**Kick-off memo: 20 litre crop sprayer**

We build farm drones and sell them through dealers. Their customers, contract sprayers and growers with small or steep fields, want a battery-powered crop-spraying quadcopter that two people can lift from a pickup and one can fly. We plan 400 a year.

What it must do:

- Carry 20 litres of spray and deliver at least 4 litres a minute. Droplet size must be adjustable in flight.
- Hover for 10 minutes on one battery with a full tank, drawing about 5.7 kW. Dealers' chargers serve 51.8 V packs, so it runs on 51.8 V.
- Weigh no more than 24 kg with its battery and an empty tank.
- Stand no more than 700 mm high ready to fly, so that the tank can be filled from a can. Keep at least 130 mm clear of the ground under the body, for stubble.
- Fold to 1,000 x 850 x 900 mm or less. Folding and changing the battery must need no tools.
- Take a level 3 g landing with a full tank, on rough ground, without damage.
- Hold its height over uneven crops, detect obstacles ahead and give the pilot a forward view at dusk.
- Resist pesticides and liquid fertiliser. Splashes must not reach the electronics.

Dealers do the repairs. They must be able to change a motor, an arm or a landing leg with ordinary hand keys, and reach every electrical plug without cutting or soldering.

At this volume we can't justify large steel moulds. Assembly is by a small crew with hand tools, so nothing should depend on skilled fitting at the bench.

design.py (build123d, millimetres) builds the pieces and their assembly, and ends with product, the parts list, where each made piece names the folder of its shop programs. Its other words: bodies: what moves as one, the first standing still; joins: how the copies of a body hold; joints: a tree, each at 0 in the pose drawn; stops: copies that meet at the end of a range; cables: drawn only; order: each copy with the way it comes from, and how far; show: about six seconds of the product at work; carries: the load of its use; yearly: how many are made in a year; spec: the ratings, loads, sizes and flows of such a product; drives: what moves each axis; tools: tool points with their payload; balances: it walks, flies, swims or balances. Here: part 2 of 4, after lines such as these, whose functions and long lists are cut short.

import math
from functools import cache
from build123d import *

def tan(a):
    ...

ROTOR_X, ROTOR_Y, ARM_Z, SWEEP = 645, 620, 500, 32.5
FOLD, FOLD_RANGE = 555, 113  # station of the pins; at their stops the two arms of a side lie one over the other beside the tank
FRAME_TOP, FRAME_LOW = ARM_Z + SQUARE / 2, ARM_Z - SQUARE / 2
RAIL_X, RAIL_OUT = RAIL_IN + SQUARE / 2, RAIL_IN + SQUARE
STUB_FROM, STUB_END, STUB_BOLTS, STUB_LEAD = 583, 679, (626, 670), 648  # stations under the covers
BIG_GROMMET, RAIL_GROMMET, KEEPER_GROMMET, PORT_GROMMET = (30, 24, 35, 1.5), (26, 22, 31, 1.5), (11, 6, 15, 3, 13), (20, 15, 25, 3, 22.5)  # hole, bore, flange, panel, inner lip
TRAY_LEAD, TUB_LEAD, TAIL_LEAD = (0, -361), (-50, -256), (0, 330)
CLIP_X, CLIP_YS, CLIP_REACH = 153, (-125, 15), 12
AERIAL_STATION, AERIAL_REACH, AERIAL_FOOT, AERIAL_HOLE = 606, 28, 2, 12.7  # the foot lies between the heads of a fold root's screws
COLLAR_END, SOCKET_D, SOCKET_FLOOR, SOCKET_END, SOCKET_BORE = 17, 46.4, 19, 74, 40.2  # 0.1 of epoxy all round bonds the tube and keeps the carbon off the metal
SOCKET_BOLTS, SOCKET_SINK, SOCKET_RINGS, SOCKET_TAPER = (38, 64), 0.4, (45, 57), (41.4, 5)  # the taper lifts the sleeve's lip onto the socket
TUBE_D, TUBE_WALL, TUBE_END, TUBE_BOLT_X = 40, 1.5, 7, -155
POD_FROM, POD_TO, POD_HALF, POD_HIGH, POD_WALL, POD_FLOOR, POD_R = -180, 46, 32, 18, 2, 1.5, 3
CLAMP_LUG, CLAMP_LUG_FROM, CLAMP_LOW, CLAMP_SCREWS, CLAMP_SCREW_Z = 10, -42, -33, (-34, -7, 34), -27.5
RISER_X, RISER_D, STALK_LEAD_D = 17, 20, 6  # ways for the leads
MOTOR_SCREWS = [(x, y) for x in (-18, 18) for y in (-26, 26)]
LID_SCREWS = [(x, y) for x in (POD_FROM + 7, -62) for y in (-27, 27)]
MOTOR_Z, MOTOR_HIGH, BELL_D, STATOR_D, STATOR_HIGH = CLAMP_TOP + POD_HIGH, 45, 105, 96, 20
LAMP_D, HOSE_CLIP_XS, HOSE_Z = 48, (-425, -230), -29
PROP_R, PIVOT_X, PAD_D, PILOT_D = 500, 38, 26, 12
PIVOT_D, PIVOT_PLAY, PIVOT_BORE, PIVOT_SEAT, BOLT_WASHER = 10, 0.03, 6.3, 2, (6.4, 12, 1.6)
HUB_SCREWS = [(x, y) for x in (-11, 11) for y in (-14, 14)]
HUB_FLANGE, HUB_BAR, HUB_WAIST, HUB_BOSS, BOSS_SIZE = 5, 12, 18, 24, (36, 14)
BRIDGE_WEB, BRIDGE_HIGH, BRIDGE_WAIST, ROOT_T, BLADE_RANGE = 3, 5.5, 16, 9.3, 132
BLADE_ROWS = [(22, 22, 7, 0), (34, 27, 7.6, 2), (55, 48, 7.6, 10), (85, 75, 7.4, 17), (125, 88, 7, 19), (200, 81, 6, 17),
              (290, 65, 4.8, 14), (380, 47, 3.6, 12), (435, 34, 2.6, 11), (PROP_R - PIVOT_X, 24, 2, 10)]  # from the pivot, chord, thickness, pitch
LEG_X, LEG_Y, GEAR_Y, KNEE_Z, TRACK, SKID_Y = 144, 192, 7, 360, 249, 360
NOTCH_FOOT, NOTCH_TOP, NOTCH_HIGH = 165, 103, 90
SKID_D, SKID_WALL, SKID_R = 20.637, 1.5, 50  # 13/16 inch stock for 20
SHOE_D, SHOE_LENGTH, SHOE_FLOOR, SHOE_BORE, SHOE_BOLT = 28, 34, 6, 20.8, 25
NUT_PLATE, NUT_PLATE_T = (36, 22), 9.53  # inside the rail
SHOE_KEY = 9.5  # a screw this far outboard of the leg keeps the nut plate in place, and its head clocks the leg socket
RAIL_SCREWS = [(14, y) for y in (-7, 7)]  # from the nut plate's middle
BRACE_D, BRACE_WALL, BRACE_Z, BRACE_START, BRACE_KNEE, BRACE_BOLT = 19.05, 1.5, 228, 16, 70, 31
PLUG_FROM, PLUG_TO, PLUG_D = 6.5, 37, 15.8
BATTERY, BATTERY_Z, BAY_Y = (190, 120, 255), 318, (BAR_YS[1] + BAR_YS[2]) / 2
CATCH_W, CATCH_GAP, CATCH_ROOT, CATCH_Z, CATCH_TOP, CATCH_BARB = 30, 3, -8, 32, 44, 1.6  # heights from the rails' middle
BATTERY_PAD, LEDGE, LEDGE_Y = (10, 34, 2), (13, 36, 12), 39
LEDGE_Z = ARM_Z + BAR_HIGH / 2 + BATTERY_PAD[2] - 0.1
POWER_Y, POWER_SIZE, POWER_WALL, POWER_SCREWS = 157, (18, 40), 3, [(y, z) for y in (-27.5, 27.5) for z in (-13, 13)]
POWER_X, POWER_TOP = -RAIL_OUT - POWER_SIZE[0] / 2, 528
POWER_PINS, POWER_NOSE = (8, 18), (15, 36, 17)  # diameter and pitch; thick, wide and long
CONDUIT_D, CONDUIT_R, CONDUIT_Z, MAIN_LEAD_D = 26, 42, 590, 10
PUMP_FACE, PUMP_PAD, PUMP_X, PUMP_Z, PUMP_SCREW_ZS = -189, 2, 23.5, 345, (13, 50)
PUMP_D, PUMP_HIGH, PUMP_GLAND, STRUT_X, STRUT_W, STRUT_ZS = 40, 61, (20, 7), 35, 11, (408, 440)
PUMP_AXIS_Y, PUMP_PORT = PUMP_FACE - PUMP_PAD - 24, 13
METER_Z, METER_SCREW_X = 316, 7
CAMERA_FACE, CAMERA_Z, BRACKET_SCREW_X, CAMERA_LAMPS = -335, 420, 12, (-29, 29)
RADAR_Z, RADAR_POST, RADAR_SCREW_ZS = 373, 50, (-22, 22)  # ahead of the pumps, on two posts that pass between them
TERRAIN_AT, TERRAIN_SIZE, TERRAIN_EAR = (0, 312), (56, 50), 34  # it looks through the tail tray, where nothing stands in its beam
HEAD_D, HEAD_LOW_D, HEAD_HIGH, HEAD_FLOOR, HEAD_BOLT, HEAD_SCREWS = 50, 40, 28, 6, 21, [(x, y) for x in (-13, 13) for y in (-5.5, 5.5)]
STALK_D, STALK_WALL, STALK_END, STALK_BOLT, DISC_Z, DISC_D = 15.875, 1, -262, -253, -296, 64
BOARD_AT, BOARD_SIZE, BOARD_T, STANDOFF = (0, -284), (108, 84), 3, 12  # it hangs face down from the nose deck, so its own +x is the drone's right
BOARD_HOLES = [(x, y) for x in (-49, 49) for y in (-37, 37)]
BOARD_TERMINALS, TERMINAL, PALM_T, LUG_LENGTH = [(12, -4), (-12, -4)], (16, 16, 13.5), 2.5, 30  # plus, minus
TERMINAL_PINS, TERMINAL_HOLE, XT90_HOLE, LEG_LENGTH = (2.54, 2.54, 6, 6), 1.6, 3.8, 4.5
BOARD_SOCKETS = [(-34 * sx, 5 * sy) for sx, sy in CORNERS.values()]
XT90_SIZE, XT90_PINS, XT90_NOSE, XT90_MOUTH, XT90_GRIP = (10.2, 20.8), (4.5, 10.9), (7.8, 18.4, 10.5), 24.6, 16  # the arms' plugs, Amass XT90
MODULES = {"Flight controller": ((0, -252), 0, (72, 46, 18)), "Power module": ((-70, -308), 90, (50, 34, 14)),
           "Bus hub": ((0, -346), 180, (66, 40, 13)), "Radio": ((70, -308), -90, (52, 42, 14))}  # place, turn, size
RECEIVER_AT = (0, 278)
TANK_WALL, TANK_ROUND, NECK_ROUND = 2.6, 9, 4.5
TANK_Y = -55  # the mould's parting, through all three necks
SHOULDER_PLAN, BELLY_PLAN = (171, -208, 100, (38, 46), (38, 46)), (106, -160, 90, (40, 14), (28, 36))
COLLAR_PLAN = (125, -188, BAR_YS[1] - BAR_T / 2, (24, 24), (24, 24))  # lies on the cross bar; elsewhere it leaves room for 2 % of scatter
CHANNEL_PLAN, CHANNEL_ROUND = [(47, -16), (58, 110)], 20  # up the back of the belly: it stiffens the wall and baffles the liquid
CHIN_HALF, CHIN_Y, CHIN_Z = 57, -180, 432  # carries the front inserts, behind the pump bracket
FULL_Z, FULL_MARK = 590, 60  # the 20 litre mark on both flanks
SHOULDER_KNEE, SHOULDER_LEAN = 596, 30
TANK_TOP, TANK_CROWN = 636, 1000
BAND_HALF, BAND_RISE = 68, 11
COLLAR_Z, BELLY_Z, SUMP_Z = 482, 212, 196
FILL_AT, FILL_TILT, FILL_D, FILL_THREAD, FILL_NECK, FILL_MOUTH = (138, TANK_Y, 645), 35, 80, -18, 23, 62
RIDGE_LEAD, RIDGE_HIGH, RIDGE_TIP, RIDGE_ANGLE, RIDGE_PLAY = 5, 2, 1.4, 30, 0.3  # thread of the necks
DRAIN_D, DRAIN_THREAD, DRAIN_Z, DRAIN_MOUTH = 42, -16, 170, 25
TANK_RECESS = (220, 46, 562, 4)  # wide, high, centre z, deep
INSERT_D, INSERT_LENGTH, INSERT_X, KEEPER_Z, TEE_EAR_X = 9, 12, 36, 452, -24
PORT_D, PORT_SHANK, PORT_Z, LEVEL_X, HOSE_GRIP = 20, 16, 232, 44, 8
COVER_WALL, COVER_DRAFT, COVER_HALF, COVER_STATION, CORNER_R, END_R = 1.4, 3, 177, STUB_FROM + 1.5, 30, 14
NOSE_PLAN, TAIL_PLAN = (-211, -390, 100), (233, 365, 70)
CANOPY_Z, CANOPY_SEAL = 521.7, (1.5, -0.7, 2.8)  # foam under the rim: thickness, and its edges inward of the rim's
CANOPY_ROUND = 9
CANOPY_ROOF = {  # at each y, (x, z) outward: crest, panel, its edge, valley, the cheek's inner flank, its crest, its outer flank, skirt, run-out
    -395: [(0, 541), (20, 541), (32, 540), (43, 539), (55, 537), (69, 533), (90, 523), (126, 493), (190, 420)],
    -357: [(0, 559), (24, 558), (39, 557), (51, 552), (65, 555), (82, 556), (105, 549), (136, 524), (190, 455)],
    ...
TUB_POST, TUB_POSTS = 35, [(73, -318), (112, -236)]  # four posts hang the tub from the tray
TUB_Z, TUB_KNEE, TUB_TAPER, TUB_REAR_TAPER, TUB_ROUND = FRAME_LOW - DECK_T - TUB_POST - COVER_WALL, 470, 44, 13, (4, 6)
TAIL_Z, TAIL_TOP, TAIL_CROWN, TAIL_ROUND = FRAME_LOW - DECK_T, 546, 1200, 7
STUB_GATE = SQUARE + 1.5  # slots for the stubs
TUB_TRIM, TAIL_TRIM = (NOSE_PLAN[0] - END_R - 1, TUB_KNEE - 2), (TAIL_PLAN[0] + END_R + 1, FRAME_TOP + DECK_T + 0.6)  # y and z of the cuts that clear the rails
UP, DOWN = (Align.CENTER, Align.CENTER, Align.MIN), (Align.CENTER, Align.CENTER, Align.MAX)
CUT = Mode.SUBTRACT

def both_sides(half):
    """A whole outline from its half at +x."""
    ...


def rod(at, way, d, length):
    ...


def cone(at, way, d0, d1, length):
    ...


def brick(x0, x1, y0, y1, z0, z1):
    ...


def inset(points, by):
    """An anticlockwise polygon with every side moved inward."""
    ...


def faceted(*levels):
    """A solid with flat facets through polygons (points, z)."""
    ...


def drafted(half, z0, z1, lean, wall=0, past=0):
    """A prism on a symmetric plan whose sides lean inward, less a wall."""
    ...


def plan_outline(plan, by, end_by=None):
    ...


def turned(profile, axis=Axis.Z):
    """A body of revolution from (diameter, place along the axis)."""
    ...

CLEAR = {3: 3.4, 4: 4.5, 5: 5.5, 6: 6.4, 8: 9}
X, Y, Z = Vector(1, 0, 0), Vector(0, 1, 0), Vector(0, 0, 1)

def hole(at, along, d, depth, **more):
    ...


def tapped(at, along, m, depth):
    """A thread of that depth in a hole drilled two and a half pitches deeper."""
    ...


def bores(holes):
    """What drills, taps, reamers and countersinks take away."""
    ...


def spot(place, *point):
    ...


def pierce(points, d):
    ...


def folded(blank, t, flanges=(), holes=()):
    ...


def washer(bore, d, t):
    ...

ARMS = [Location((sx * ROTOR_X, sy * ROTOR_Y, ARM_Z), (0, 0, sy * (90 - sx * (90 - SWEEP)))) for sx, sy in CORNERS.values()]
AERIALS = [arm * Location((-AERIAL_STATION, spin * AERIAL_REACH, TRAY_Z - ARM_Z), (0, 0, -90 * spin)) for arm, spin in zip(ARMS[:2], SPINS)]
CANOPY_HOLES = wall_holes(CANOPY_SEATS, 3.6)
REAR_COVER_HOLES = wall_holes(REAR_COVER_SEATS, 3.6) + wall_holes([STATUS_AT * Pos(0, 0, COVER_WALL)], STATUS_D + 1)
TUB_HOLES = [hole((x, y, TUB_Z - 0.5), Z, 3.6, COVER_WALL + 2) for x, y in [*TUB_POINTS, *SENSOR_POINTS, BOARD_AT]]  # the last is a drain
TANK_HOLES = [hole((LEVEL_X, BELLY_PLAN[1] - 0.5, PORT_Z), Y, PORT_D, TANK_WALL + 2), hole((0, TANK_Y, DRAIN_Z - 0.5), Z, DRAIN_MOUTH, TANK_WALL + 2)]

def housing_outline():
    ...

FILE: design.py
def housing_pocket():
    wall, boss = POD_HALF - POD_WALL, 22
    side = [(POD_FROM + POD_WALL, boss), (LID_SCREWS[0][0] + 5, boss), (LID_SCREWS[0][0] + 5 + wall - boss, wall)]
    for x in (LID_SCREWS[2][0], MOTOR_SCREWS[0][0], MOTOR_SCREWS[2][0]):
        side += [(x - 3 - wall + boss, wall), (x - 3, boss), (x + 3, boss), (x + 3 + wall - boss, wall)]
    side += [(POD_TO - POD_WALL, wall)]
    with BuildSketch() as pocket:
        Polygon(*[(x, -y) for x, y in side], *side[::-1], align=None)
        fillet(pocket.vertices(), 5.5)
    return pocket.sketch


HOUSING_HOLES = [*[hole((x, y, POD_HIGH), -Z, CLEAR[4], POD_HIGH + 0.5) for x, y in MOTOR_SCREWS], *[tapped((x, y, POD_HIGH), -Z, 3, 7.5) for x, y in LID_SCREWS]]


def make_controller_housing():
    with BuildPart() as housing:
        extrude(housing_outline(), amount=POD_HIGH)
        extrude(Pos(0, 0, POD_FLOOR) * housing_pocket(), amount=POD_HIGH, mode=CUT)
        with Locations((RISER_X, 0)):
            Cylinder(RISER_D / 2, 2 * POD_HIGH, mode=CUT)
        add(bores(HOUSING_HOLES), mode=CUT)
    return housing.part


def dog_bone(waist):
    with BuildSketch() as bone:
        Rectangle(2 * PIVOT_X, waist)
        with GridLocations(2 * PIVOT_X, 0, 2, 1):
            Circle(PAD_D / 2)
        fillet(bone.vertices().filter_by(lambda v: abs(abs(v.Y) - waist / 2) < 0.01), 8)
    return bone.sketch


def stadium(length, wide):
    with BuildSketch() as slot:
        SlotOverall(length, wide)
    return slot.sketch


def hub_flange():
    with BuildSketch() as flange:
        RectangleRounded(36, 40, 7)
        SlotCenterToCenter(2 * PIVOT_X, PAD_D)
        fillet(flange.vertices().filter_by(lambda v: abs(abs(v.Y) - PAD_D / 2) < 0.01 and abs(v.X) < 20), 7)
    return flange.sketch


HUB_HOLES = [*[hole((x, y, HUB_FLANGE), -Z, CLEAR[4], HUB_FLANGE + 0.5) for x, y in HUB_SCREWS], *[tapped((x, 0, HUB_BAR), -Z, 6, HUB_BAR + 2.1) for x in (-PIVOT_X, PIVOT_X)]]
PILOT_DEEP, BUSH_LENGTH = 3, HUB_BOSS - HUB_BAR + 2 * PIVOT_SEAT
BUSH_OUTSIDE = [(PIVOT_D - 0.6, BUSH_LENGTH), (PIVOT_D - PIVOT_PLAY, BUSH_LENGTH - 0.3), (PIVOT_D - PIVOT_PLAY, 0.3), (PIVOT_D - 0.6, 0)]


def make_blade_bush():
    with BuildPart() as bush:
        add(turned([*BUSH_OUTSIDE, (PIVOT_BORE, 0), (PIVOT_BORE, BUSH_LENGTH)]))
    return bush.part


def make_blade_hub():
    with BuildPart() as hub:
        extrude(hub_flange(), amount=HUB_FLANGE)
        extrude(dog_bone(HUB_WAIST), amount=HUB_BAR)
        extrude(stadium(*BOSS_SIZE), amount=HUB_BOSS)  # carries the bridge, and stops the folded blades
        Cylinder(PILOT_D / 2, PILOT_DEEP, align=UP, mode=CUT)
        add([rod((x, 0, HUB_BAR), -Z, PIVOT_D, PIVOT_SEAT) for x in (-PIVOT_X, PIVOT_X)], mode=CUT)
        add(bores(HUB_HOLES), mode=CUT)
    return hub.part


BRIDGE_SPINE = (2 * PIVOT_X + 14, 14)
BRIDGE_HOLES = [hole((x, 0, BRIDGE_HIGH), -Z, CLEAR[6], BRIDGE_HIGH + 0.5) for x in (-PIVOT_X, PIVOT_X)]


def make_blade_bridge():
    with BuildPart() as bridge:
        extrude(dog_bone(BRIDGE_WAIST), amount=BRIDGE_WEB)
        extrude(stadium(*BRIDGE_SPINE), amount=BRIDGE_HIGH)
        add([rod((x, 0, 0), Z, PIVOT_D, PIVOT_SEAT) for x in (-PIVOT_X, PIVOT_X)], mode=CUT)
        add(bores(BRIDGE_HOLES), mode=CUT)
    return bridge.part


# ---------------------------------------------------------------- landing gear
LEG_TOP = FRAME_LOW - SHOE_FLOOR
KNEE, FOOT = Vector(LEG_X, -LEG_Y, KNEE_Z), Vector(TRACK, -SKID_Y, SKID_D / 2)
LEG_WAY = (FOOT - KNEE).normalized()
BRACE_AT = KNEE + LEG_WAY * ((BRACE_Z - KNEE_Z) / LEG_WAY.Z)
BRACE_WAY = (LEG_WAY * LEG_WAY.X - X).normalized()  # square to the leg, in the plane of both front legs
BRACE_NORMAL = LEG_WAY.cross(BRACE_WAY)
SKID_HALF = [Vector(LEG_X, -LEG_Y, LEG_TOP), KNEE, FOOT, Vector(TRACK, -NOTCH_FOOT, FOOT.Z),
             Vector(TRACK - (TRACK - LEG_X) * (NOTCH_HIGH - FOOT.Z) / (KNEE_Z - FOOT.Z), -NOTCH_TOP, NOTCH_HIGH)]
SKID_PATH = [*SKID_HALF, *[Vector(p.X, -p.Y, p.Z) for p in SKID_HALF[::-1]]]
BRACE_HALF = [BRACE_AT + BRACE_WAY * BRACE_START, BRACE_AT + BRACE_WAY * BRACE_KNEE]
BRACE_PATH = [*BRACE_HALF, *[Vector(-p.X, p.Y, p.Z) for p in BRACE_HALF[::-1]]]


def flipped(h, sx, sy):
    return {**h, **{key: Vector(sx * h[key].X, sy * h[key].Y, h[key].Z) for key in ("at", "along")}}


LEG_BOLT = hole((LEG_X + SKID_D / 2, -LEG_Y, FRAME_LOW - SHOE_BOLT), -X, 4.2, SKID_D + 1)
BRACE_SCREW = hole(BRACE_AT - BRACE_WAY * SKID_D / 2, BRACE_WAY, CLEAR[5], SKID_D + 1)
SKID_HOLES = [flipped(h, 1, end) for h in (LEG_BOLT, BRACE_SCREW) for end in (1, -1)]  # drilled alike at both ends, so that one skid serves either side
BRACE_HOLES = [flipped(hole(BRACE_AT + BRACE_WAY * BRACE_BOLT - BRACE_NORMAL * BRACE_D / 2, BRACE_NORMAL, 3.2, BRACE_D + 1), side, 1) for side in (1, -1)]


def bent_tube(corners, d, wall, holes):
    with BuildPart() as tube:
        with BuildLine() as path:
            FilletPolyline(*corners, radius=SKID_R)
        with BuildSketch(Plane(corners[0], z_dir=corners[1] - corners[0])):
            Circle(d / 2)
            Circle(d / 2 - wall, mode=CUT)
        sweep(path=path.wire())
        add(bores(holes), mode=CUT)
    return tube.part


def make_skid():
    return bent_tube(SKID_PATH, SKID_D, SKID_WALL, SKID_HOLES)


def make_brace():
    return bent_tube(BRACE_PATH, BRACE_D, BRACE_WALL, BRACE_HOLES)


PLUG_OUTSIDE = [(PLUG_D - 1.6, PLUG_TO), (PLUG_D, PLUG_TO - 0.8), (PLUG_D, BRACE_START), (BRACE_D, BRACE_START), (BRACE_D, PLUG_FROM)]
PLUG_HOLES = [tapped((0, 0, PLUG_FROM), Z, 5, 15), hole((0, -PLUG_D / 2, BRACE_BOLT), Y, 3.2, PLUG_D + 1)]


def make_brace_end():
    """A saddle against the leg, whose axis is x."""
    with BuildPart() as plug:
        add(turned([(0, PLUG_TO), *PLUG_OUTSIDE, (0, PLUG_FROM)]))
        Cylinder(SKID_D / 2, 2 * BRACE_D, rotation=(0, 90, 0), mode=CUT)
        add(bores(PLUG_HOLES), mode=CUT)
    return plug.part


SHOE_OUTSIDE = [(SHOE_D - 3, SHOE_LENGTH), (SHOE_D, SHOE_LENGTH - 3), (SHOE_D, 0)]
SHOE_INSIDE = [(SHOE_BORE + 1.2, SHOE_LENGTH), (SHOE_BORE, SHOE_LENGTH - 0.6), (SHOE_BORE, SHOE_FLOOR)]
SHOE_HOLES = [hole((SHOE_D / 2, 0, SHOE_BOLT), -X, 4.2, SHOE_D + 1), hole((SHOE_KEY, 0, 0), Z, 5.7, 3.2)]


def make_leg_socket():
    with BuildPart() as shoe:
        add(turned([*SHOE_OUTSIDE, (CLEAR[8], 0), (CLEAR[8], SHOE_FLOOR), *SHOE_INSIDE[::-1]]))
        add(bores(SHOE_HOLES), mode=CUT)
    return shoe.part


NUT_PLATE_HOLES = [tapped((LEG_X + out - RAIL_X, 0, NUT_PLATE_T), -Z, m, NUT_PLATE_T + 3) for out, m in ((0, 8), (SHOE_KEY, 3))]
NUT_PLATE_HOLES += [tapped((x, y, NUT_PLATE_T), -Z, 4, NUT_PLATE_T + 3) for x, y in RAIL_SCREWS]
NUT_PLATE_HOLES += [tapped((8, -NUT_PLATE[1] / 2, NUT_PLATE_T / 2), Y, 4, NUT_PLATE[1] + 2)]  # for the rod that carries it down the rail


def nut_plate_blank():
    with BuildSketch() as blank:
        RectangleRounded(*NUT_PLATE, 3)
    return blank.sketch


def make_nut_plate():
    with BuildPart() as plate:
        extrude(nut_plate_blank(), amount=NUT_PLATE_T)
        add(bores(NUT_PLATE_HOLES), mode=CUT)
    return plate.part


# ---------------------------------------------------------------- spray stalks
STALK_TOP, HEAD_SEAT, HEAD_BORE = CLAMP_LOW - HEAD_FLOOR, 9, 16
HEAD_OUTSIDE = [(HEAD_LOW_D - 2, -HEAD_HIGH), (HEAD_LOW_D, 1 - HEAD_HIGH), (HEAD_LOW_D, -16), (HEAD_D, -3), (HEAD_D, 0)]
HEAD_CROSS = hole((0, -HEAD_LOW_D / 2, -HEAD_BOLT), Y, 3.2, HEAD_LOW_D + 1)
HEAD_SINK = 8
STALK_HOLES = [hole((0, -STALK_D / 2, z), Y, 3.2, STALK_D + 1) for z in (CLAMP_LOW - HEAD_BOLT, STALK_BOLT)]


def make_stalk_head():
    with BuildPart() as head:
        add(turned([*HEAD_OUTSIDE, (STALK_LEAD_D, 0), (STALK_LEAD_D, -HEAD_FLOOR), (HEAD_BORE, -HEAD_FLOOR), (HEAD_BORE, 0.5 - HEAD_HIGH), (HEAD_BORE + 1, -HEAD_HIGH)]))
        with Locations(*[(x, y, -HEAD_SEAT) for x, y in HEAD_SCREWS]):
            Cylinder(HEAD_SINK / 2, HEAD_HIGH, align=DOWN, mode=CUT)
            Cylinder(CLEAR[4] / 2, HEAD_HIGH, mode=CUT)
        add(bores([HEAD_CROSS]), mode=CUT)
    return head.part


def make_stalk():
    with BuildPart() as stalk:
        with BuildSketch(Plane.XY.offset(STALK_END)):
            Circle(STALK_D / 2)
            Circle(STALK_D / 2 - STALK_WALL, mode=CUT)
        extrude(amount=STALK_TOP - STALK_END)
        add(bores(STALK_HOLES), mode=CUT)
    return stalk.part


def make_distribution_board():
    with BuildPart() as board:
        with BuildSketch():
            Rectangle(*BOARD_SIZE)
            pierce(BOARD_HOLES, 3.2)
            pierce([(x + side * XT90_PINS[1] / 2, y) for x, y in BOARD_SOCKETS for side in (-1, 1)], XT90_HOLE)
            with Locations(*BOARD_TERMINALS):
                with GridLocations(*TERMINAL_PINS):
                    Circle(TERMINAL_HOLE / 2, mode=CUT)
        extrude(amount=BOARD_T)
    return board.part


# ---------------------------------------------------------------- tank and covers
FILLS = [Location((side * FILL_AT[0], *FILL_AT[1:]), (0, side * FILL_TILT, 0)) for side in (1, -1)]
DRAIN = Location((0, TANK_Y, DRAIN_Z), (180, 0, 0))
INSERTS = [Plane((x, y, z), z_dir=way * Y).location for y, z, way in ((COLLAR_PLAN[2], ARM_Z, 1), (CHIN_Y, KEEPER_Z, -1)) for x in (-INSERT_X, INSERT_X)]
INSERTS += [Plane((TEE_EAR_X, BELLY_PLAN[1], PORT_Z), z_dir=-Y).location]


def octagon(plan, by):
    half, y0, y1, front, rear = plan
    return inset(both_sides([(half - front[0], y0), (half, y0 + front[1]), (half, y1 - rear[1]), (half - rear[0], y1)]), by)


def crown(y, top, radius, wall):
    return rod((-400, y, top - radius), (1, 0, 0), 2 * (radius - wall), 800).rotate(Axis((0, y, top - radius), (1, 0, 0)), 90)


def neck(d, length, wall):
    with BuildPart() as boss:
        add(rod((0, 0, -wall), -Z, d - 2 * wall, length))
        fillet(boss.edges().sort_by(Axis.Z)[-1], NECK_ROUND - wall)
    return boss.part


def ridge(d, z, turns, play=0):
    """Turns of the thread on a neck of that diameter, counted from z; with play, the groove that it runs in."""
    root, tip, half = d / 2 - 0.4, d / 2 + RIDGE_HIGH + play, RIDGE_TIP / 2 + play
    base = half + (tip - root) * tan(RIDGE_ANGLE / 2)
    with BuildPart() as turn:
        with BuildLine() as path:
            Helix(RIDGE_LEAD, RIDGE_LEAD, d / 2)
        with BuildSketch(Plane.XZ):
            Polygon((root, -base), (tip, -half), (tip, half), (root, base), align=None)
        sweep(path=path.wire(), is_frenet=True)
    return [Pos(0, 0, z + k * RIDGE_LEAD) * turn.part for k in turns]


@cache
def tank_body(wall):
    """The tank's outside, or with a wall the room in it."""
    high, knee = TANK_TOP + 20, SHOULDER_KNEE - wall * tan(SHOULDER_LEAN / 2)
    with BuildPart() as shoulder:
        add(faceted((octagon(SHOULDER_PLAN, wall), FRAME_TOP + wall), (octagon(SHOULDER_PLAN, wall), knee), (octagon(SHOULDER_PLAN, wall + (high - knee) * tan(SHOULDER_LEAN)), high)))
        add(crown(TANK_Y, TANK_TOP, TANK_CROWN, wall), mode=Mode.INTERSECT)
        for fill in FILLS:
            split(bisect_by=Plane(fill).offset(-FILL_NECK - wall), keep=Keep.BOTTOM)  # each filler's facet runs out along the mould's pull
        fillet(shoulder.edges(), TANK_ROUND - wall)
    with BuildPart() as band:
        foot = BAND_HALF + (TANK_TOP + BAND_RISE - SHOULDER_KNEE) * tan(SHOULDER_LEAN)
        add(drafted([(foot, SHOULDER_PLAN[1] + 5), (foot, SHOULDER_PLAN[2] - 5)], SHOULDER_KNEE, high, SHOULDER_LEAN, wall))
        add(crown(TANK_Y, TANK_TOP + BAND_RISE, TANK_CROWN, wall), mode=Mode.INTERSECT)
        fillet(band.edges().filter_by(lambda e: e.center().Z > SHOULDER_KNEE + 1), TANK_ROUND - wall)
    with BuildPart() as collar:
        add(faceted((octagon(COLLAR_PLAN, wall), COLLAR_Z + wall), (octagon(COLLAR_PLAN, wall), FRAME_TOP + 15)))
        fillet(collar.edges().filter_by(lambda e: e.center().Z < FRAME_TOP), TANK_ROUND - wall)
    with BuildPart() as channel:
        add(drafted(CHANNEL_PLAN, DRAIN_Z, FRAME_TOP, 0, -wall))
        fillet(channel.edges().filter_by(Axis.Z).group_by(Axis.Y)[0], CHANNEL_ROUND + wall)
    with BuildPart() as chin:
        with BuildSketch(Plane.YZ):
            Polygon(*inset([(CHIN_Y, ARM_Z), (CHIN_Y, CHIN_Z), (CHIN_Y + 40, CHIN_Z - 20), (CHIN_Y + 40, ARM_Z)], wall), align=None)
        extrude(amount=CHIN_HALF - wall, both=True)
        fillet(chin.edges(), TANK_ROUND - wall)
    with BuildPart() as belly:
        add(faceted((octagon(BELLY_PLAN, 30), SUMP_Z + wall), (octagon(BELLY_PLAN, wall), BELLY_Z + 0.6 * wall), (octagon(BELLY_PLAN, wall), ARM_Z)))
        fillet(belly.edges().filter_by(lambda e: e.center().Z < COLLAR_Z), TANK_ROUND - wall)
        add(channel.part, mode=CUT)
        fillet(belly.edges(Select.NEW).filter_by(lambda e: e.center().Z < COLLAR_Z), NECK_ROUND - wall)
    with BuildPart() as pocket:  # the wall closes over each insert
        add(rod((0, 0, 1), -Z, INSERT_D + 2 * wall, INSERT_LENGTH + wall + 1))
        if wall:
            fillet(pocket.edges().sort_by(Axis.Z)[0], wall)
    wide, tall, z, deep = TANK_RECESS
    with BuildPart() as tank:
        add(shoulder.part)
        for storey in (collar.part, belly.part, chin.part, DRAIN * neck(DRAIN_D, 50, wall), *[fill * neck(FILL_D, 52, wall) for fill in FILLS]):
            add(storey)
            fillet(tank.edges(Select.NEW), 1.3 + wall)
        add(band.part)
        for out in (0, 10):  # recess that faces the battery
            with BuildSketch(Plane.XZ.offset(deep + wall - SHOULDER_PLAN[2] - out)):
                with Locations((0, z)):
                    RectangleRounded(wide + 0.8 * wall + 2 * out, tall + 0.8 * wall + 2 * out, 10 + out)
        loft(mode=CUT)
        add([at * pocket.part for at in INSERTS], mode=CUT)
        if not wall:
            add([rod((side * (SHOULDER_PLAN[0] - 2), TANK_Y - FULL_MARK / 2, FULL_Z), Y, 5, FULL_MARK) for side in (1, -1)])
            add([at * turn for at, d, z in (*[(fill, FILL_D, FILL_THREAD) for fill in FILLS], (DRAIN, DRAIN_D, DRAIN_THREAD)) for turn in ridge(d, z, range(2))])
    return tank.part


def make_tank():
    with BuildPart() as tank:
        add(tank_body(0))
        add(tank_body(TANK_WALL), mode=CUT)
        add([fill * rod((0, 0, 1), -Z, FILL_MOUTH, TANK_WALL + 2) for fill in FILLS], mode=CUT)
        add(bores(TANK_HOLES), mode=CUT)
    return tank.part


@cache
def canopy_body(wall, past=0):
    """The canopy's outside, or with a wall the room under it."""
    with BuildPart() as roof:
        for y, half in CANOPY_ROOF.items():
            points = [(-x, z - wall) for x, z in half[:0:-1]] + [(x, z - wall) for x, z in half]
            with BuildSketch(Plane.XZ.offset(-y)):
                with BuildLine():
                    add(Edge.make_spline(points, parameters=list(range(len(points)))))
                    Polyline(points[-1], (points[-1][0], 400), (points[0][0], 400), points[0])
                make_face()
        loft()
    with BuildPart() as canopy:
        for up in (-past, 70):
            with BuildSketch(Plane.XY.offset(CANOPY_Z + up)):
                add(plan_outline(NOSE_PLAN, wall + up * tan(COVER_DRAFT)))
        loft(ruled=True)
        add(roof.part, mode=Mode.INTERSECT)
        fillet(canopy.edges().filter_by(lambda e: min((e @ 0).Z, (e @ 1).Z) > CANOPY_Z + 1), CANOPY_ROUND - wall)
    return canopy.part


def make_canopy():
    with BuildPart() as canopy:
        add(canopy_body(0))
        add(canopy_body(COVER_WALL, 1), mode=CUT)
        add(bores(CANOPY_HOLES), mode=CUT)
    return canopy.part


GATE_STATIONS = (STUB_FROM - 12, STUB_FROM + 20)
TUB_GATE_Z, TAIL_GATE_Z = FRAME_LOW - 0.8, FRAME_TOP + 0.8


def stub_gates(arms, z0, z1):
    return [arm * brick(-GATE_STATIONS[1], -GATE_STATIONS[0], -STUB_GATE / 2, STUB_GATE / 2, z0 - ARM_Z, z1 - ARM_Z) for arm in arms]


@cache
def tub_body(wall, past=0):
    """The nose tub's outside before trimming, or with a wall the room in it."""
    knee, floor = TUB_KNEE + 0.5 * wall, TUB_Z + wall
    with BuildPart() as tub:
        with BuildSketch(Plane.XY.offset(floor)):
            add(plan_outline(NOSE_PLAN, TUB_TAPER + 0.3 * wall, TUB_REAR_TAPER + 0.7 * wall))
        for z in (knee, FRAME_TOP + past):
            with BuildSketch(Plane.XY.offset(z)):
                add(plan_outline(NOSE_PLAN, wall + (FRAME_TOP - z) * tan(COVER_DRAFT)))
        loft(ruled=True)
        for z, r in zip((knee, floor), TUB_ROUND):
            fillet(tub.edges().filter_by(lambda e: abs((e @ 0).Z - z) + abs((e @ 1).Z - z) < 0.01), r - wall)
    return tub.part


def tub_windows():
    """For the leads' grommet."""
    with BuildSketch() as windows:
        with Locations(TUB_LEAD):
            Circle(BIG_GROMMET[0] / 2)
    return windows.sketch

def make_nose_tub():
    with BuildPart() as tub:
        add(tub_body(0))
        add(tub_body(COVER_WALL, 1), mode=CUT)
        add([brick(-200, 200, TUB_TRIM[0], 0, TUB_TRIM[1], 600), *stub_gates(ARMS[:2], TUB_GATE_Z, 600)], mode=CUT)
        extrude(Pos(0, 0, TUB_Z) * tub_windows(), amount=2 * COVER_WALL, both=True, mode=CUT)
        add([rod(spot(at, AERIAL_REACH, 0, 0), -Z, AERIAL_HOLE, TUB_POST) for at in AERIALS], mode=CUT)
        add(bores(TUB_HOLES), mode=CUT)
    return tub.part


@cache
def rear_cover_body(wall, past=0):
    """The rear cover's outside before trimming, or with a wall the room under it."""
    with BuildPart() as cover:
        for up in (-past, 80):
            with BuildSketch(Plane.XY.offset(TAIL_Z + up)):
                add(plan_outline(TAIL_PLAN, wall + up * tan(COVER_DRAFT)))
        loft(ruled=True)
        with Locations((*RECEIVER_AT, TAIL_TOP - TAIL_CROWN)):
            Sphere(TAIL_CROWN - wall, rotation=(0, 90, 0), mode=Mode.INTERSECT)
        fillet(cover.edges().filter_by(lambda e: min((e @ 0).Z, (e @ 1).Z) > TAIL_Z + 1), TAIL_ROUND - wall)
    return cover.part


def make_rear_cover():
    with BuildPart() as cover:
        add(rear_cover_body(0))
        add(rear_cover_body(COVER_WALL, 1), mode=CUT)
        add([brick(-200, 200, 0, TAIL_TRIM[0], 400, TAIL_TRIM[1]), *stub_gates(ARMS[2:], 400, TAIL_GATE_Z)], mode=CUT)
        add(bores(REAR_COVER_HOLES), mode=CUT)
    return cover.part


GASKET_T, GASKET_SQUEEZE, CAP_WALL, CAP_SKIRT, CAP_RIBS, VENT_D = 2, 0.3, 2.5, 20.5, 16, 5
CAP_CEILING = GASKET_T - GASKET_SQUEEZE
CAP_TOP = CAP_CEILING + CAP_WALL
CAP_DISH = [(FILL_MOUTH - 2, CAP_CEILING), (FILL_MOUTH - 3, CAP_CEILING + 0.5), (0, CAP_CEILING + 0.5)]  # inside the gasket's seat
CAP_D, CAP_RIM, CAP_BORE, CAP_RELIEF = 89, 95.2, FILL_D + 2 * RIDGE_PLAY, (FILL_D + 4.8, 3.5, 9)  # diameter, from and to below the ceiling
GASKET_RIM = 1.5  # each gasket stands out beyond its neck, into a groove that keeps it in its cap
CAP_BEAD, CAP_BOSS_AT, VENT_AT, VENT_TURN = (80, 1), (21, 15), (-12, 6), 236  # the bead's inside and height
CAP_CHAMFER = (CAP_RELIEF[0] - CAP_BORE) / 2  # at both ends of the thread
CAP_MOUTH = [(CAP_RELIEF[0], -CAP_SKIRT), (CAP_BORE, CAP_CHAMFER - CAP_SKIRT)]


def cap_gasket_blank():
    with BuildSketch() as blank:
        Circle(FILL_D / 2 + GASKET_RIM)
        Circle(FILL_MOUTH / 2 - 1, mode=CUT)
    return blank.sketch


def make_cap_gasket():
    return folded(cap_gasket_blank(), GASKET_T)


def drain_gasket_blank():
    with BuildSketch() as blank:
        Circle(DRAIN_D / 2 + GASKET_RIM)
        Circle(DRAIN_MOUTH / 2 + 2, mode=CUT)
    return blank.sketch


def make_drain_gasket():
    return folded(drain_gasket_blank(), GASKET_T)


def cap_outside():
    """z = 0 is the top of the tank's neck."""
    d, high = CAP_BEAD
    with BuildPart() as rib:
        for z, wide, long in ((-CAP_SKIRT, 2.4, 5), (CAP_TOP - 2, 1.4, 3.4)):
            with BuildSketch(Plane.XY.offset(z)):
                Rectangle(long, wide)
        loft()
    with BuildPart() as cap:
        add(turned([(0, CAP_TOP), (d, CAP_TOP), (d + 1, CAP_TOP + high), (CAP_D - 5, CAP_TOP + high), (CAP_D, CAP_TOP - 1.5), (CAP_D + 1.6, 2.5 - CAP_SKIRT),
                    (CAP_RIM - 0.1, 2 - CAP_SKIRT), (CAP_RIM, -CAP_SKIRT), (0, -CAP_SKIRT)]))
        with PolarLocations(CAP_D / 2, CAP_RIBS):
            add(rib.part)
        add(Pos(*CAP_BOSS_AT, CAP_TOP) * turned([(3, 0), (3.4, high), (7, high), (8, 0)]))
        add(rod((*VENT_AT, CAP_CEILING), Z, VENT_D, CAP_WALL), mode=CUT)
    return cap.part


def make_tank_cap():
    with BuildPart() as cap:
        add(cap_outside())
        d, top, low = CAP_RELIEF[0], CAP_CEILING - CAP_RELIEF[1], CAP_CEILING - CAP_RELIEF[2]
        add(turned([(0, -CAP_SKIRT), *CAP_MOUTH, (CAP_BORE, low - CAP_CHAMFER), (d, low), (d, top), (CAP_BORE, top), (CAP_BORE, CAP_CEILING), *CAP_DISH]), mode=CUT)
        add(rod((0, 0, CAP_CEILING), -Z, FILL_D + 2 * GASKET_RIM, GASKET_T), mode=CUT)
        add(ridge(FILL_D, FILL_THREAD, range(-1, 3), RIDGE_PLAY), mode=CUT)
    return cap.part


# ---------------------------------------------------------------- bought units
def make_vent_valve():
    with BuildPart() as valve:
        add(turned([(0, CAP_TOP + 2), (8, CAP_TOP + 2), (10, CAP_TOP), (VENT_D, CAP_TOP), (VENT_D, CAP_DISH[-1][1]), (7, CAP_DISH[-1][1]), (3, -3), (0, -3)]))
        with BuildSketch(Plane.XY.offset(CAP_TOP)):  # pull tab
            with Locations((-15, 0)):
                Rectangle(26, 3)
            with Locations((-30, 0)):
                Circle(4)
        extrude(amount=1)
    return valve.part


def arm_tube(roll):
    start = SOCKET_FLOOR - FOLD
    with BuildPart() as tube:
        add(turned([(TUBE_D - 1.2, start), (TUBE_D, start + 0.6), (TUBE_D, TUBE_END - 0.6), (TUBE_D - 1.2, TUBE_END), (TUBE_D - 2 * TUBE_WALL, TUBE_END), (TUBE_D - 2 * TUBE_WALL, start)], Axis.X))
        add([rod((TUBE_BOLT_X, -30, 0), Y, 3.2, 60), *[rod((x - FOLD, -30, 0), Y, 4.1, 60).rotate(Axis.X, roll) for x in SOCKET_BOLTS]], mode=CUT)
        add(rod((0, 0, 0), -Z, STALK_LEAD_D, 30), mode=CUT)
    return tube.part


# The outrunner stands on z = 0: 36 teeth, 42 magnets, two 6001 bearings
STATOR_Z, BEARING_ZS, SHAFT_D, PHASE_X = 14, (4, 29), 12, -27
RING_BORE, RING_LIP_D, RING_TOP, SEAM_Z, SEAM = BELL_D - 4, BELL_D - 2, 39, 34.7, 0.7  # the steel ring laps into the bell above their seam
RING_LAP = [(BELL_D - 2 * SEAM, SEAM_Z), (RING_LIP_D, SEAM_Z), (RING_LIP_D, RING_TOP), (RING_BORE, RING_TOP)]


def make_motor_base():
    with BuildPart() as base:
        with BuildSketch():
            RectangleRounded(2 * POD_TO - 0.4, 2 * POD_HALF, POD_R)
        extrude(amount=3)
        with Locations(*MOTOR_SCREWS):
            Cylinder(4.5, 11, align=UP)
            Cylinder(2, 11, align=UP, mode=CUT)
        Cylinder(17, 37, align=UP)
        with BuildSketch(Plane.XY.offset(STATOR_Z + 4)):
            Circle(33)
            Circle(31, mode=CUT)
            with PolarLocations(24, 6, 30):
                Rectangle(16, 3)
        extrude(amount=12)
        add(turned([(0, 0), (28, 0), (28, BEARING_ZS[0] + 8), (24, BEARING_ZS[0] + 8), (24, BEARING_ZS[1]), (28, BEARING_ZS[1]), (28, 40), (0, 40)]), mode=CUT)
        add(rod((PHASE_X, 0, 0), Z, 16, 4), mode=CUT)
    return base.part


def make_motor_stator():
    with BuildPart() as stator:
        with BuildSketch(Plane.XY.offset(STATOR_Z)):
            Circle(36)
            Circle(33, mode=CUT)
            with PolarLocations(STATOR_D / 2, 36):
                Rectangle(13, 3.2, align=(Align.MAX, Align.CENTER))
        extrude(amount=STATOR_HIGH)
    return stator.part


def make_motor_winding():
    with BuildPart() as winding:
        add(turned([(73, STATOR_Z - 1), (78, STATOR_Z - 2.5), (92, STATOR_Z - 2.5), (92, STATOR_Z + STATOR_HIGH + 2.5), (78, STATOR_Z + STATOR_HIGH + 2.5), (73, STATOR_Z + STATOR_HIGH + 1)]))
        add(make_motor_stator(), mode=CUT)
    return winding.part


def make_motor_bearing():
    return washer(SHAFT_D + 0.06, 28, 8)


def make_motor_bell():
    with BuildPart() as bell:
        add(turned([*RING_LAP[::-1], (BELL_D, SEAM_Z + SEAM), (BELL_D, MOTOR_HIGH - 3), (BELL_D - 5, MOTOR_HIGH), (SHAFT_D, MOTOR_HIGH),
                    (SHAFT_D, 37.05), (17, 37.05), (17, 38), (46, 38), (52, MOTOR_HIGH - 2.5), (BELL_D - 7, MOTOR_HIGH - 2.5), (RING_BORE, MOTOR_HIGH - 5)]))
        add([rod((x, y, 30), Z, 4, 20) for x, y in HUB_SCREWS], mode=CUT)
    return bell.part


def make_motor_ring():
    """The bell's steel skirt carries the magnets and closes their flux."""
    with BuildPart() as ring:
        add(turned([(RING_BORE, 5), (BELL_D - 2, 5), (BELL_D, 7), (BELL_D, SEAM_Z - SEAM), *RING_LAP]))
    return ring.part


def make_motor_magnets():
    with BuildPart() as magnets:
        with BuildSketch(Plane.XY.offset(STATOR_Z)):
            Circle(RING_BORE / 2)
            Circle(STATOR_D / 2 + 0.5, mode=CUT)
            with PolarLocations(STATOR_D / 2, 42):
                Rectangle(4, 1.2, mode=CUT)
        extrude(amount=STATOR_HIGH)
    return magnets.part


def make_motor_shaft():
    with BuildPart() as shaft:
        add(turned([(0, 1), (16, 1), (16, BEARING_ZS[0] - 0.05), (SHAFT_D, BEARING_ZS[0] - 0.05), (SHAFT_D, MOTOR_HIGH), (PILOT_D - 0.06, MOTOR_HIGH),
                    (PILOT_D - 0.06, MOTOR_HIGH + 2), (PILOT_D - 1, MOTOR_HIGH + 2.5), (0, MOTOR_HIGH + 2.5)]))
    return shaft.part


ESC_END, ESC_FINS = -78, (125, 13)


def make_motor_controller():
    """A finned lid on z = 0 with the potted board and its capacitors under it."""
    with BuildPart() as esc:
        with BuildSketch():
            with Locations(((POD_FROM - POD_TO) / 2, 0)):
                RectangleRounded(-POD_TO - POD_FROM, 2 * POD_HALF, POD_R)
            pierce(LID_SCREWS, CLEAR[3])
        extrude(amount=2)
        with BuildSketch(Plane.XY.offset(2)):
            with Locations((POD_FROM, 0)):
                RectangleRounded(ESC_FINS[0], 2 * POD_HALF, POD_R, align=(Align.MIN, Align.CENTER))
        extrude(amount=ESC_FINS[1], taper=4)
        with BuildSketch(Plane.XY.offset(2 + ESC_FINS[1])):
            with Locations((POD_FROM + ESC_FINS[0] / 2, 0)):
                with GridLocations(9, 0, 11, 1):
                    Rectangle(4, 2 * POD_HALF)
        extrude(amount=-4, mode=CUT)
        with BuildSketch(Plane.XY.offset(2)):  # wells of the screws
            with Locations(*[(x, 1.2 * y) for x, y in LID_SCREWS]):
                SlotOverall(19, 8, rotation=90)
        extrude(amount=ESC_FINS[1], mode=CUT)
        add(brick(-160, ESC_END, -20, 20, -14, 0))
        add([rod((-150, y, -6), X, 10, 50) for y in (-23, 23)])
    return esc.part


LENS_FOOT = [(0, 2), (LAMP_D - 4, 2), (LAMP_D - 4, 4), (LAMP_D - 7, 4), (LAMP_D - 7, 6)]  # caught under the housing's lip


def make_arm_lamp():
    with BuildPart() as lamp:
        add(turned([(0, -12), (TUBE_D - 1, -12), (TUBE_D, -11), (TUBE_D, 0), (LAMP_D, 0), (LAMP_D, 6), *LENS_FOOT[::-1]], Axis.X))
    return lamp.part


def make_lamp_lens():
    with BuildPart() as lens:
        add(turned([*LENS_FOOT, (LAMP_D - 2, 6), (LAMP_D - 6, 20), (0, 20)], Axis.X))
        fillet(lens.edges().sort_by(Axis.X)[-1], 11)
    return lens.part


@cache
def make_anticlockwise_blade():
    foil = [(1, 0.06), (0.75, 0.5), (0.5, 0.82), (0.28, 0.9), (0.1, 0.6), (0, 0), (0.1, -0.22), (0.28, -0.12), (0.5, 0), (0.75, 0.03), (1, -0.06)]
    with BuildPart() as blade:
        for r, chord, thick, pitch in BLADE_ROWS:
            with BuildSketch(Plane.YZ.offset(r)):
                with BuildLine():
                    points = [Vector((0.48 - u) * chord, (v - 0.36) * thick).rotate(Axis.Z, pitch) for u, v in foil]
                    add(Edge.make_spline(points, parameters=list(range(len(foil)))))
                    Line(points[-1], points[0])
                make_face()
        loft()
        with BuildSketch() as root:
            Circle(PAD_D / 2)
            Polygon((0, -PAD_D / 2), (22, -PAD_D / 2), (40, -3), (40, 6), (22, PAD_D / 2), (0, PAD_D / 2), align=None)
            Circle(PIVOT_D / 2 + PIVOT_PLAY, mode=CUT)
        extrude(amount=ROOT_T / 2, both=True)
    return blade.part


def make_clockwise_blade():
    with BuildPart() as blade:
        add(make_anticlockwise_blade())
        mirror(about=Plane.XZ, mode=Mode.REPLACE)
    return blade.part


def make_battery():
    wide, deep, high = BATTERY
    with BuildPart() as pack:
        Box(wide, deep, high - 6, align=UP)
        chamfer(pack.edges(), 3)
        with BuildSketch(Plane.XY.offset(LEDGE_Z - BATTERY_Z)):
            with GridLocations(wide, 2 * LEDGE_Y, 2, 2):
                RectangleRounded(2 * LEDGE[0], LEDGE[1], 3)
        extrude(amount=LEDGE[2])
        with BuildSketch(Plane.XY.offset(ARM_Z + CATCH_Z + 0.3 - BATTERY_Z)):  # notches for the catches
            with GridLocations(wide, 0, 2, 1):
                Rectangle(4, CATCH_W + 3)
        extrude(amount=CATCH_TOP - CATCH_Z, mode=CUT)
        with BuildSketch(Plane.XY.offset(high - 24)):  # seam of the lid
            Rectangle(wide + 2, deep + 2)
            RectangleRounded(wide - 2, deep - 2, 6, mode=CUT)
        extrude(amount=1.2, mode=CUT)
        with BuildSketch(Plane.XY.offset(high - 6)):
            with GridLocations(wide - 34, 0, 2, 1):
                RectangleRounded(26, deep - 8, 4)
        extrude(amount=6)
        with BuildSketch(Plane.XY.offset(high)):  # grooves of the end caps, and the wells of their screws
            with GridLocations(wide - 34, deep - 20, 2, 2):
                Circle(3)
            with GridLocations(wide - 34, deep - 36, 2, 2):
                Rectangle(26, 3)
        extrude(amount=-2, mode=CUT)
        with BuildSketch(Plane.XY.offset(high - 6)):  # button and charge lamps
            with Locations((26, -49)):
                Circle(6)
            with Locations((-14, -49)):
                with GridLocations(12, 0, 4, 1):
                    Circle(2)
        extrude(amount=1)
        with BuildSketch(Plane.XZ.offset(-8)):  # handle
            with BuildLine():
                ThreePointArc((-87, high), (0, high + 46), (87, high))
                ThreePointArc((-82, high), (0, high + 42), (82, high))
                Line((-87, high), (-82, high))
                Line((82, high), (87, high))
            make_face()
        extrude(amount=-25)
    return pack.part


def contacts(z, length, pins=POWER_PINS):
    return [rod((0, side * pins[1] / 2, z), -Z, pins[0], length) for side in (-1, 1)]


def keyed_nose(size, pins, play=0):
    """A plug's nose below z = 0, which shrouds its two sockets and goes in one way only; with play, the well round the pins."""
    thick, wide, long = size
    with BuildPart() as nose:
        with BuildSketch() as section:
            Rectangle(thick + 2 * play, wide + 2 * play)
            chamfer(section.vertices().group_by(Axis.Y)[0], 0.25 * thick)
        extrude(amount=-long - 5 * play)
        chamfer(nose.edges().group_by(Axis.Z)[0], 0.5)
        add(contacts(-2, long, pins), mode=CUT)
    return nose.part


def make_arm_socket():
    """Its mouth is z = 0; its two legs stand in the board, toward -x."""
    with BuildPart() as socket:
        Box(*XT90_SIZE, XT90_MOUTH + 2.5, align=DOWN)
        add([rod((0, side * XT90_PINS[1] / 2, -XT90_MOUTH), -X, XT90_HOLE - 0.2, XT90_SIZE[0] / 2 + LEG_LENGTH) for side in (-1, 1)])
        add(keyed_nose(XT90_NOSE, XT90_PINS, 0.1), mode=CUT)
    return socket.part


def make_arm_plug():
    with BuildPart() as plug:
        with BuildSketch():
            RectangleRounded(XT90_SIZE[0] - 0.4, XT90_SIZE[1], 2)
        extrude(amount=XT90_GRIP)
        add(keyed_nose(XT90_NOSE, XT90_PINS))
    return plug.part


def make_main_terminal():
    with BuildPart() as terminal:
        Box(*TERMINAL, align=DOWN)
        with Locations((0, 0, -TERMINAL[2])):
            with GridLocations(*TERMINAL_PINS):
                Box(1, 1, LEG_LENGTH, align=DOWN)
        Cylinder(4, 11, align=DOWN, mode=CUT)
    return terminal.part


def make_main_lug():
    with BuildPart() as lug:
        with BuildSketch():
            Circle(TERMINAL[0] / 2)
            Rectangle(MAIN_LEAD_D - 1, LUG_LENGTH / 2, align=(Align.CENTER, Align.MIN))
            Circle(4.2, mode=CUT)
        extrude(amount=PALM_T)
        add(rod((0, LUG_LENGTH, MAIN_LEAD_D / 2), -Y, MAIN_LEAD_D - 0.4, LUG_LENGTH - 12))
    return lug.part


def make_terminal_boot():
    half, top = TERMINAL[0] / 2 - 0.25, MAIN_LEAD_D  # stretched 3 % over its terminal
    with BuildPart() as boot:
        add([brick(-half - 1, half + 1, -half - 1, half + 1, 0.5 - TERMINAL[2], top + 1), brick(-top / 2 - 1, top / 2 + 1, 0, LUG_LENGTH, 0, top + 1)])
        add([brick(-half, half, -half, half, -TERMINAL[2], top), brick(-top / 2, top / 2, 0, LUG_LENGTH, -TERMINAL[2], top)], mode=CUT)
    return boot.part


BOOT_Z = POWER_TOP + 12


def conduit_line():
    with BuildLine(Plane.XZ) as path:
        Line((0, 10), (0, CONDUIT_Z - BOOT_Z))
        arch = CenterArc((CONDUIT_R, CONDUIT_Z - BOOT_Z), CONDUIT_R, 180, -150)
        PolarLine(arch @ 1, 56, -60)
    return path.wire()


def make_battery_lead():
    """Corrugated conduit from the plug's boot, on z = 0, over to the battery's lid."""
    line, lid = conduit_line(), BATTERY_Z + BATTERY[2] - BOOT_Z
    with BuildPart() as lead:
        with BuildSketch(Plane.XY.offset(10)):
            Circle(CONDUIT_D / 2 - 1.5)
        sweep(path=line)
        add([rod(line @ (s / line.length), line % (s / line.length), CONDUIT_D, 3) for s in range(15, int(line.length) - 22, 6)])
        add(brick(CONDUIT_R, 150, -20, 20, 0, lid), mode=CUT)
        for z, size, r in ((0, POWER_SIZE, 5), (8, POWER_SIZE, 5), (22, (CONDUIT_D + 1, CONDUIT_D + 2), 10)):
            with BuildSketch(Plane.XY.offset(z)):
                RectangleRounded(*size, r)
        loft(ruled=True)
        add(contacts(10, 10), mode=CUT)
        with BuildSketch(Plane.YZ):
            Polygon(*both_sides([(15, 10), (9, 27)]), align=None)
        extrude(amount=5.2, both=True, mode=CUT)
        with BuildSketch(Plane.XY.offset(10)):
            Circle(CONDUIT_D / 2 - 2.5)
        sweep(path=line, mode=CUT)
    return lead.part


def make_battery_plug():
    with BuildPart() as plug:
        with BuildSketch():
            RectangleRounded(*POWER_SIZE, 5)
        extrude(amount=12)
        add([*contacts(22, 10), keyed_nose(POWER_NOSE, POWER_PINS)])
    return plug.part


def make_power_socket():
    with BuildPart() as socket:
        with BuildSketch(Plane.XY.offset(-24)):
            RectangleRounded(*POWER_SIZE, 5)
        extrude(amount=POWER_TOP - ARM_Z + 24)
        with BuildSketch(Plane.YZ):
            SlotOverall(32, 7)
        extrude(amount=-POWER_SIZE[0] / 2 - POWER_WALL)
        add(Pos(0, 0, POWER_TOP - ARM_Z) * keyed_nose(POWER_NOSE, POWER_PINS, 0.1), mode=CUT)
        add(make_socket_boot(), mode=CUT)
    return socket.part


def make_socket_boot():
    """Its collar is caught in the socket's foot."""
    with BuildPart() as boot:
        for z, neck_in, length in ((-20, 0, 2), (-22, 2, 2), (-24, 0, 22)):
            with BuildSketch(Plane.XY.offset(z)):
                RectangleRounded(14 - neck_in, 34 - neck_in, 5)
                pierce([(0, side * POWER_PINS[1] / 2) for side in (-1, 1)], MAIN_LEAD_D)
            extrude(amount=-length)
    return boot.part


def push_in(at, way, d, length=10):
    """A unit's port, which grips and seals a hose of that diameter; its collet and O-ring are left out"""
    floor = length - HOSE_GRIP
    return Plane(at, z_dir=way).location * turned([(0, 0), (d + 3.8, 0), (d + 3.8, length - 2), (d + 2.4, length - 1.5), (d + 3.8, length - 1), (d + 3.8, length),
                                                   (d + 0.1, length), (d + 0.1, floor), (0, floor)])


def port_spigot():
    """Collar, shank and barb of a fitting in the tank's wall, y = 0; the shank squeezes its grommet by a fifth."""
    return [rod((0, -2, 0), -Y, 27, 3), rod((0, -2, 0), Y, PORT_SHANK, 7), cone((0, 5, 0), Y, PORT_SHANK + 1.4, PORT_SHANK - 2, 4)]


def make_pump():
    """Motor up, head down on z = 0, feet toward +y; inlet behind, outlet in front."""
    with BuildPart() as pump:
        with BuildSketch():
            with Locations((0, 2)):
                RectangleRounded(PUMP_D, 44, 7)
        extrude(amount=28)
        add(turned([(0, 28), (PUMP_D - 1, 28), (PUMP_D - 1, PUMP_HIGH - 2), (PUMP_D - 5, PUMP_HIGH), (0, PUMP_HIGH)]))
        add(rod((0, 0, PUMP_HIGH), Z, *PUMP_GLAND))
        add(brick(-12, 12, 10, 24, PUMP_SCREW_ZS[1] - 7, PUMP_SCREW_ZS[1] + 5))
        add([push_in((0, y, 0), -Z, 10) for y in (-PUMP_PORT, PUMP_PORT)])
        add(turned([(0, 12), (5.06, 12), (5.06, 16), (20, 16), (20, 26), (5.06, 26), (5.06, 30), (30, 30), (30, 55), (5.06, 55), (5.06, 60), (0, 60)]), mode=CUT)
        add([rod((0, y, -10), Z, 6, 16) for y in (-PUMP_PORT, PUMP_PORT)], mode=CUT)
        add(brick(-5, 5, -17, 17, 4, 9), mode=CUT)  # valve chamber
        add(rod((0, 0, 21), -Y, 2, 25), mode=CUT)  # weep hole behind the diaphragm
        add([rod((0, 24, z), -Y, 4, 8) for z in PUMP_SCREW_ZS], mode=CUT)
    return pump.part


def make_pump_rotor():
    with BuildPart() as rotor:
        add(turned([(0, 12.05), (5, 12.05), (5, 31), (29, 31), (29, 54), (5, 54), (5, 59.95), (0, 59.95)]))
        add(rod((1, 0, 18), Z, 16, 6))  # eccentric
    return rotor.part


def make_flow_meter():
    """Two channels: in from above under each pump, out to each side."""
    back = PUMP_FACE - PUMP_AXIS_Y + PUMP_PORT
    with BuildPart() as meter:
        add(brick(-15, 15, -11, 11, -26, 4))
        fillet(meter.edges(), 3)
        add([rod((-45, 0, 0), X, 15, 90), brick(-12, 12, 0, back, -11, -1)])
        for side in (-1, 1):
            add([push_in((side * 45, 0, 0), side * X, 8, 14), rod((side * 34, 0, 0), side * X, 18, 8), push_in((side * PUMP_X, 0, 4), Z, 10, 12)])
            add([rod((side * 18, 0, 0), side * X, 4.6, 45)], mode=CUT)
            add([rod((side * PUMP_X, 0, -1), Z, 5.4, 20)], mode=CUT)
            add(rod((side * METER_SCREW_X, back, -6), -Y, 3, 8), mode=CUT)
    return meter.part


def make_suction_tee():
    """Screwed by its ear to the tank's front wall, y = 0: in from below, out to each pump above."""
    with BuildPart() as tee:
        add([brick(TEE_EAR_X - 7, 0, -3, 0, -7, 7), brick(-15, 15, -16, 0, -8, 8), push_in((0, -8, -8), -Z, 10)])
        add([push_in((x, -8, 8), Z, 10) for x in (-8, 8)])
        add([rod((0, -8, 0), -Z, 8, 20), rod((TEE_EAR_X, 0, 0), -Y, CLEAR[5], 3), *[rod((x, -8, 0), Z, 6, 30) for x in (-8, 8)]], mode=CUT)
        add(brick(-12, 12, -13, -3, -5, 5), mode=CUT)
    return tee.part


def make_level_switch():
    with BuildPart() as switch:
        add([*port_spigot(), rod((0, 0, 0), Y, 8, 24), rod((0, 22, 0), Y, 17, 36)])
        with BuildSketch(Plane.XZ.offset(4)):
            RegularPolygon(11, 6)
        extrude(amount=10)
    return switch.part


def make_strainer():
    with BuildPart() as strainer:
        add(turned([(DRAIN_MOUTH - 4, -1.5), (DRAIN_MOUTH + 3, -1.5), (DRAIN_MOUTH + 3, 0), (DRAIN_MOUTH - 0.3, 0), (DRAIN_MOUTH - 0.3, 5), (DRAIN_MOUTH - 2, 6),
                    (DRAIN_MOUTH - 2, 36), (0, 36), (0, 35), (DRAIN_MOUTH - 4, 35)]))
        with Locations((0, 0, 20)):
            with PolarLocations(DRAIN_MOUTH / 2, 12):
                Box(8, 1, 26, mode=CUT)
    return strainer.part


OUTLET_Z, OUTLET_END = 11.5, 24


def make_drain_cap():
    """The tank's outlet. Its elbow swivels, and is drawn as one with it"""
    with BuildPart() as cap:
        with BuildSketch(Plane.XY.offset(5)):
            Circle(DRAIN_D / 2 + 7)
            with PolarLocations(DRAIN_D / 2 + 9.5, 12):
                Circle(4, mode=CUT)
        extrude(amount=-23)
        add([rod((0, 0, 5), Z, 16, 14), push_in((0, 0, OUTLET_Z), Y, 10, OUTLET_END)])
        add(rod((0, 0, CAP_CEILING), -Z, DRAIN_D + 2 * RIDGE_PLAY, 25), mode=CUT)
        add(rod((0, 0, CAP_CEILING), -Z, DRAIN_D + 2 * GASKET_RIM, GASKET_T), mode=CUT)
        add(rod((0, 0, 0), Z, 10, OUTLET_Z + 5), mode=CUT)
        add(rod((0, 0, OUTLET_Z), Y, 8, OUTLET_END), mode=CUT)
        add(ridge(DRAIN_D, DRAIN_THREAD, range(-1, 3), RIDGE_PLAY), mode=CUT)
    return cap.part


INLET_X, INLET_Z = -22, -252 - HOSE_GRIP
GALLERY_R, GALLERY_Z = 7, -285.6  # a ring round the shaft, from which six jets wet the disc's hub evenly


def make_atomizer():
    with BuildPart() as body:
        add(turned([(16, -243), (29, -243), (33, -246), (33, -282), (56, -286), (56, -289), (4.06, -289), (4.06, -282), (27, -282), (27, -266), (0, -266), (0, STALK_END), (16, STALK_END)]))
        add([rod((INLET_X, 0, -287), Z, 12, 25), push_in((INLET_X, 0, -262), Z, 8)])  # check valve
        add([rod((INLET_X, 0, GALLERY_Z - 2.2), Z, 4.6, 40), rod((0, -20, STALK_BOLT), Y, 3.2, 40)], mode=CUT)
        add(Pos(0, 0, GALLERY_Z - 2.3) * washer(2 * GALLERY_R - 5, 2 * GALLERY_R + 5, 4.6), mode=CUT)
        add(rod((INLET_X, 0, GALLERY_Z), X, 4.2, -INLET_X - GALLERY_R), mode=CUT)
        with Locations((0, 0, GALLERY_Z)):
            with PolarLocations(GALLERY_R, 6, 30):
                Cylinder(0.9, 4, align=DOWN, mode=CUT)
    return body.part


def make_atomizer_disc():
    with BuildPart() as disc:
        add(turned([(0, -266.1), (26, -266.1), (26, -281.9), (4, -281.9), (4, -290), (8, -290), (22, DISC_Z + 2.5), (DISC_D, DISC_Z + 2.5), (DISC_D, DISC_Z + 1.5), (30, DISC_Z), (0, DISC_Z)]))
        with Locations((0, 0, DISC_Z + 2.5)):
            with PolarLocations(DISC_D / 2 - 8.5, 18):
                Box(16, 1, 2.5, align=UP)
    return disc.part


def make_arm_hose_clip():
    with BuildPart() as clip:
        with BuildSketch(Plane.YZ):
            Circle(TUBE_D / 2 + 1.6)
            with Locations((0, HOSE_Z + 2)):
                RectangleRounded(13, 18, 5)
            Circle(TUBE_D / 2, mode=CUT)
            pierce([(0, HOSE_Z)], 8.2)
        extrude(amount=5, both=True)
    return clip.part


def make_rail_hose_clip():
    with BuildPart() as clip:
        with BuildSketch(Plane.XZ):
            with Locations((CLIP_REACH, -5.2)):
                Circle(5.2)
            with Locations((-5, 0)):
                Rectangle(CLIP_REACH + 5, 2.4, align=(Align.MIN, Align.MAX))
            pierce([(CLIP_REACH, -5.2)], 8)
        extrude(amount=5, both=True)
        Cylinder(CLEAR[3] / 2, 10, mode=CUT)
    return clip.part


def make_camera():
    """Its back is y = 0."""
    with BuildPart() as camera:
        with BuildSketch(Plane.XZ):
            SlotOverall(92, 30)
            Polygon(*both_sides([(20, -19), (27, -13), (27, 13), (20, 19)]), align=None)
        extrude(amount=24)
        chamfer(camera.faces().sort_by(Axis.Y)[0].edges(), 1.5)
        add(cone((0, -24, 0), -Y, 19, 15, 5))
        add([rod((0, -28, 0), -Y, 10, 2), *[Pos(x, 0, 0) * make_camera_lamp() for x in CAMERA_LAMPS]], mode=CUT)
        add([rod((x, 0, 0), -Y, 3, 8) for x in (-BRACKET_SCREW_X, BRACKET_SCREW_X)], mode=CUT)
    return camera.part


def make_camera_lamp():
    with BuildPart() as lens:
        add([rod((0, -21, 0), -Y, 19, 5), rod((0, -20, 0), -Y, 22, 2)])
        fillet(lens.edges().sort_by(Axis.Y)[0], 1.8)
    return lens.part


def make_obstacle_radar():
    with BuildPart() as radar:
        with BuildSketch(Plane.XZ):
            RectangleRounded(64, 78, 6)
        extrude(amount=14)
        with BuildSketch(Plane.XZ.offset(14)):
            RectangleRounded(56, 70, 4)
        extrude(amount=2, taper=30)
        add([rod((0, 0, z), -Y, 3, 8) for z in RADAR_SCREW_ZS], mode=CUT)
    return radar.part


def make_terrain_radar():
    """Its tapped ears lie on the tail tray, z = 0."""
    with BuildPart() as radar:
        with BuildSketch():
            SlotOverall(2 * TERRAIN_EAR + 10, 12)
            RectangleRounded(TERRAIN_SIZE[0] + 4, TERRAIN_SIZE[1] + 4, 10)
            pierce([(-TERRAIN_EAR, 0), (TERRAIN_EAR, 0)], 3)
        extrude(amount=7)
        with BuildSketch(Plane.XY.offset(-4)):
            RectangleRounded(*TERRAIN_SIZE, 8)
        extrude(amount=18)
        chamfer(radar.edges().group_by(Axis.Z)[0], 1.5)
    return radar.part


def module(name):
    """A cased board with its keyed sockets toward -y."""
    wide, deep, high = MODULES[name][2]
    with BuildPart() as case:
        with BuildSketch():
            RectangleRounded(wide, deep, 4)
        extrude(amount=high)
        chamfer(case.edges().group_by(Axis.Z)[-1], 1.2)
        with Locations((0, -deep / 2, 6)):
            with GridLocations(8, 0, int(wide / 8) - 1, 1):
                Box(6.5, 4, 6)
    return case.part


def make_satellite_receiver():
    with BuildPart() as puck:
        Cylinder(30, 16, align=UP)
        fillet(puck.edges().sort_by(Axis.Z)[-1], 7)
    return puck.part
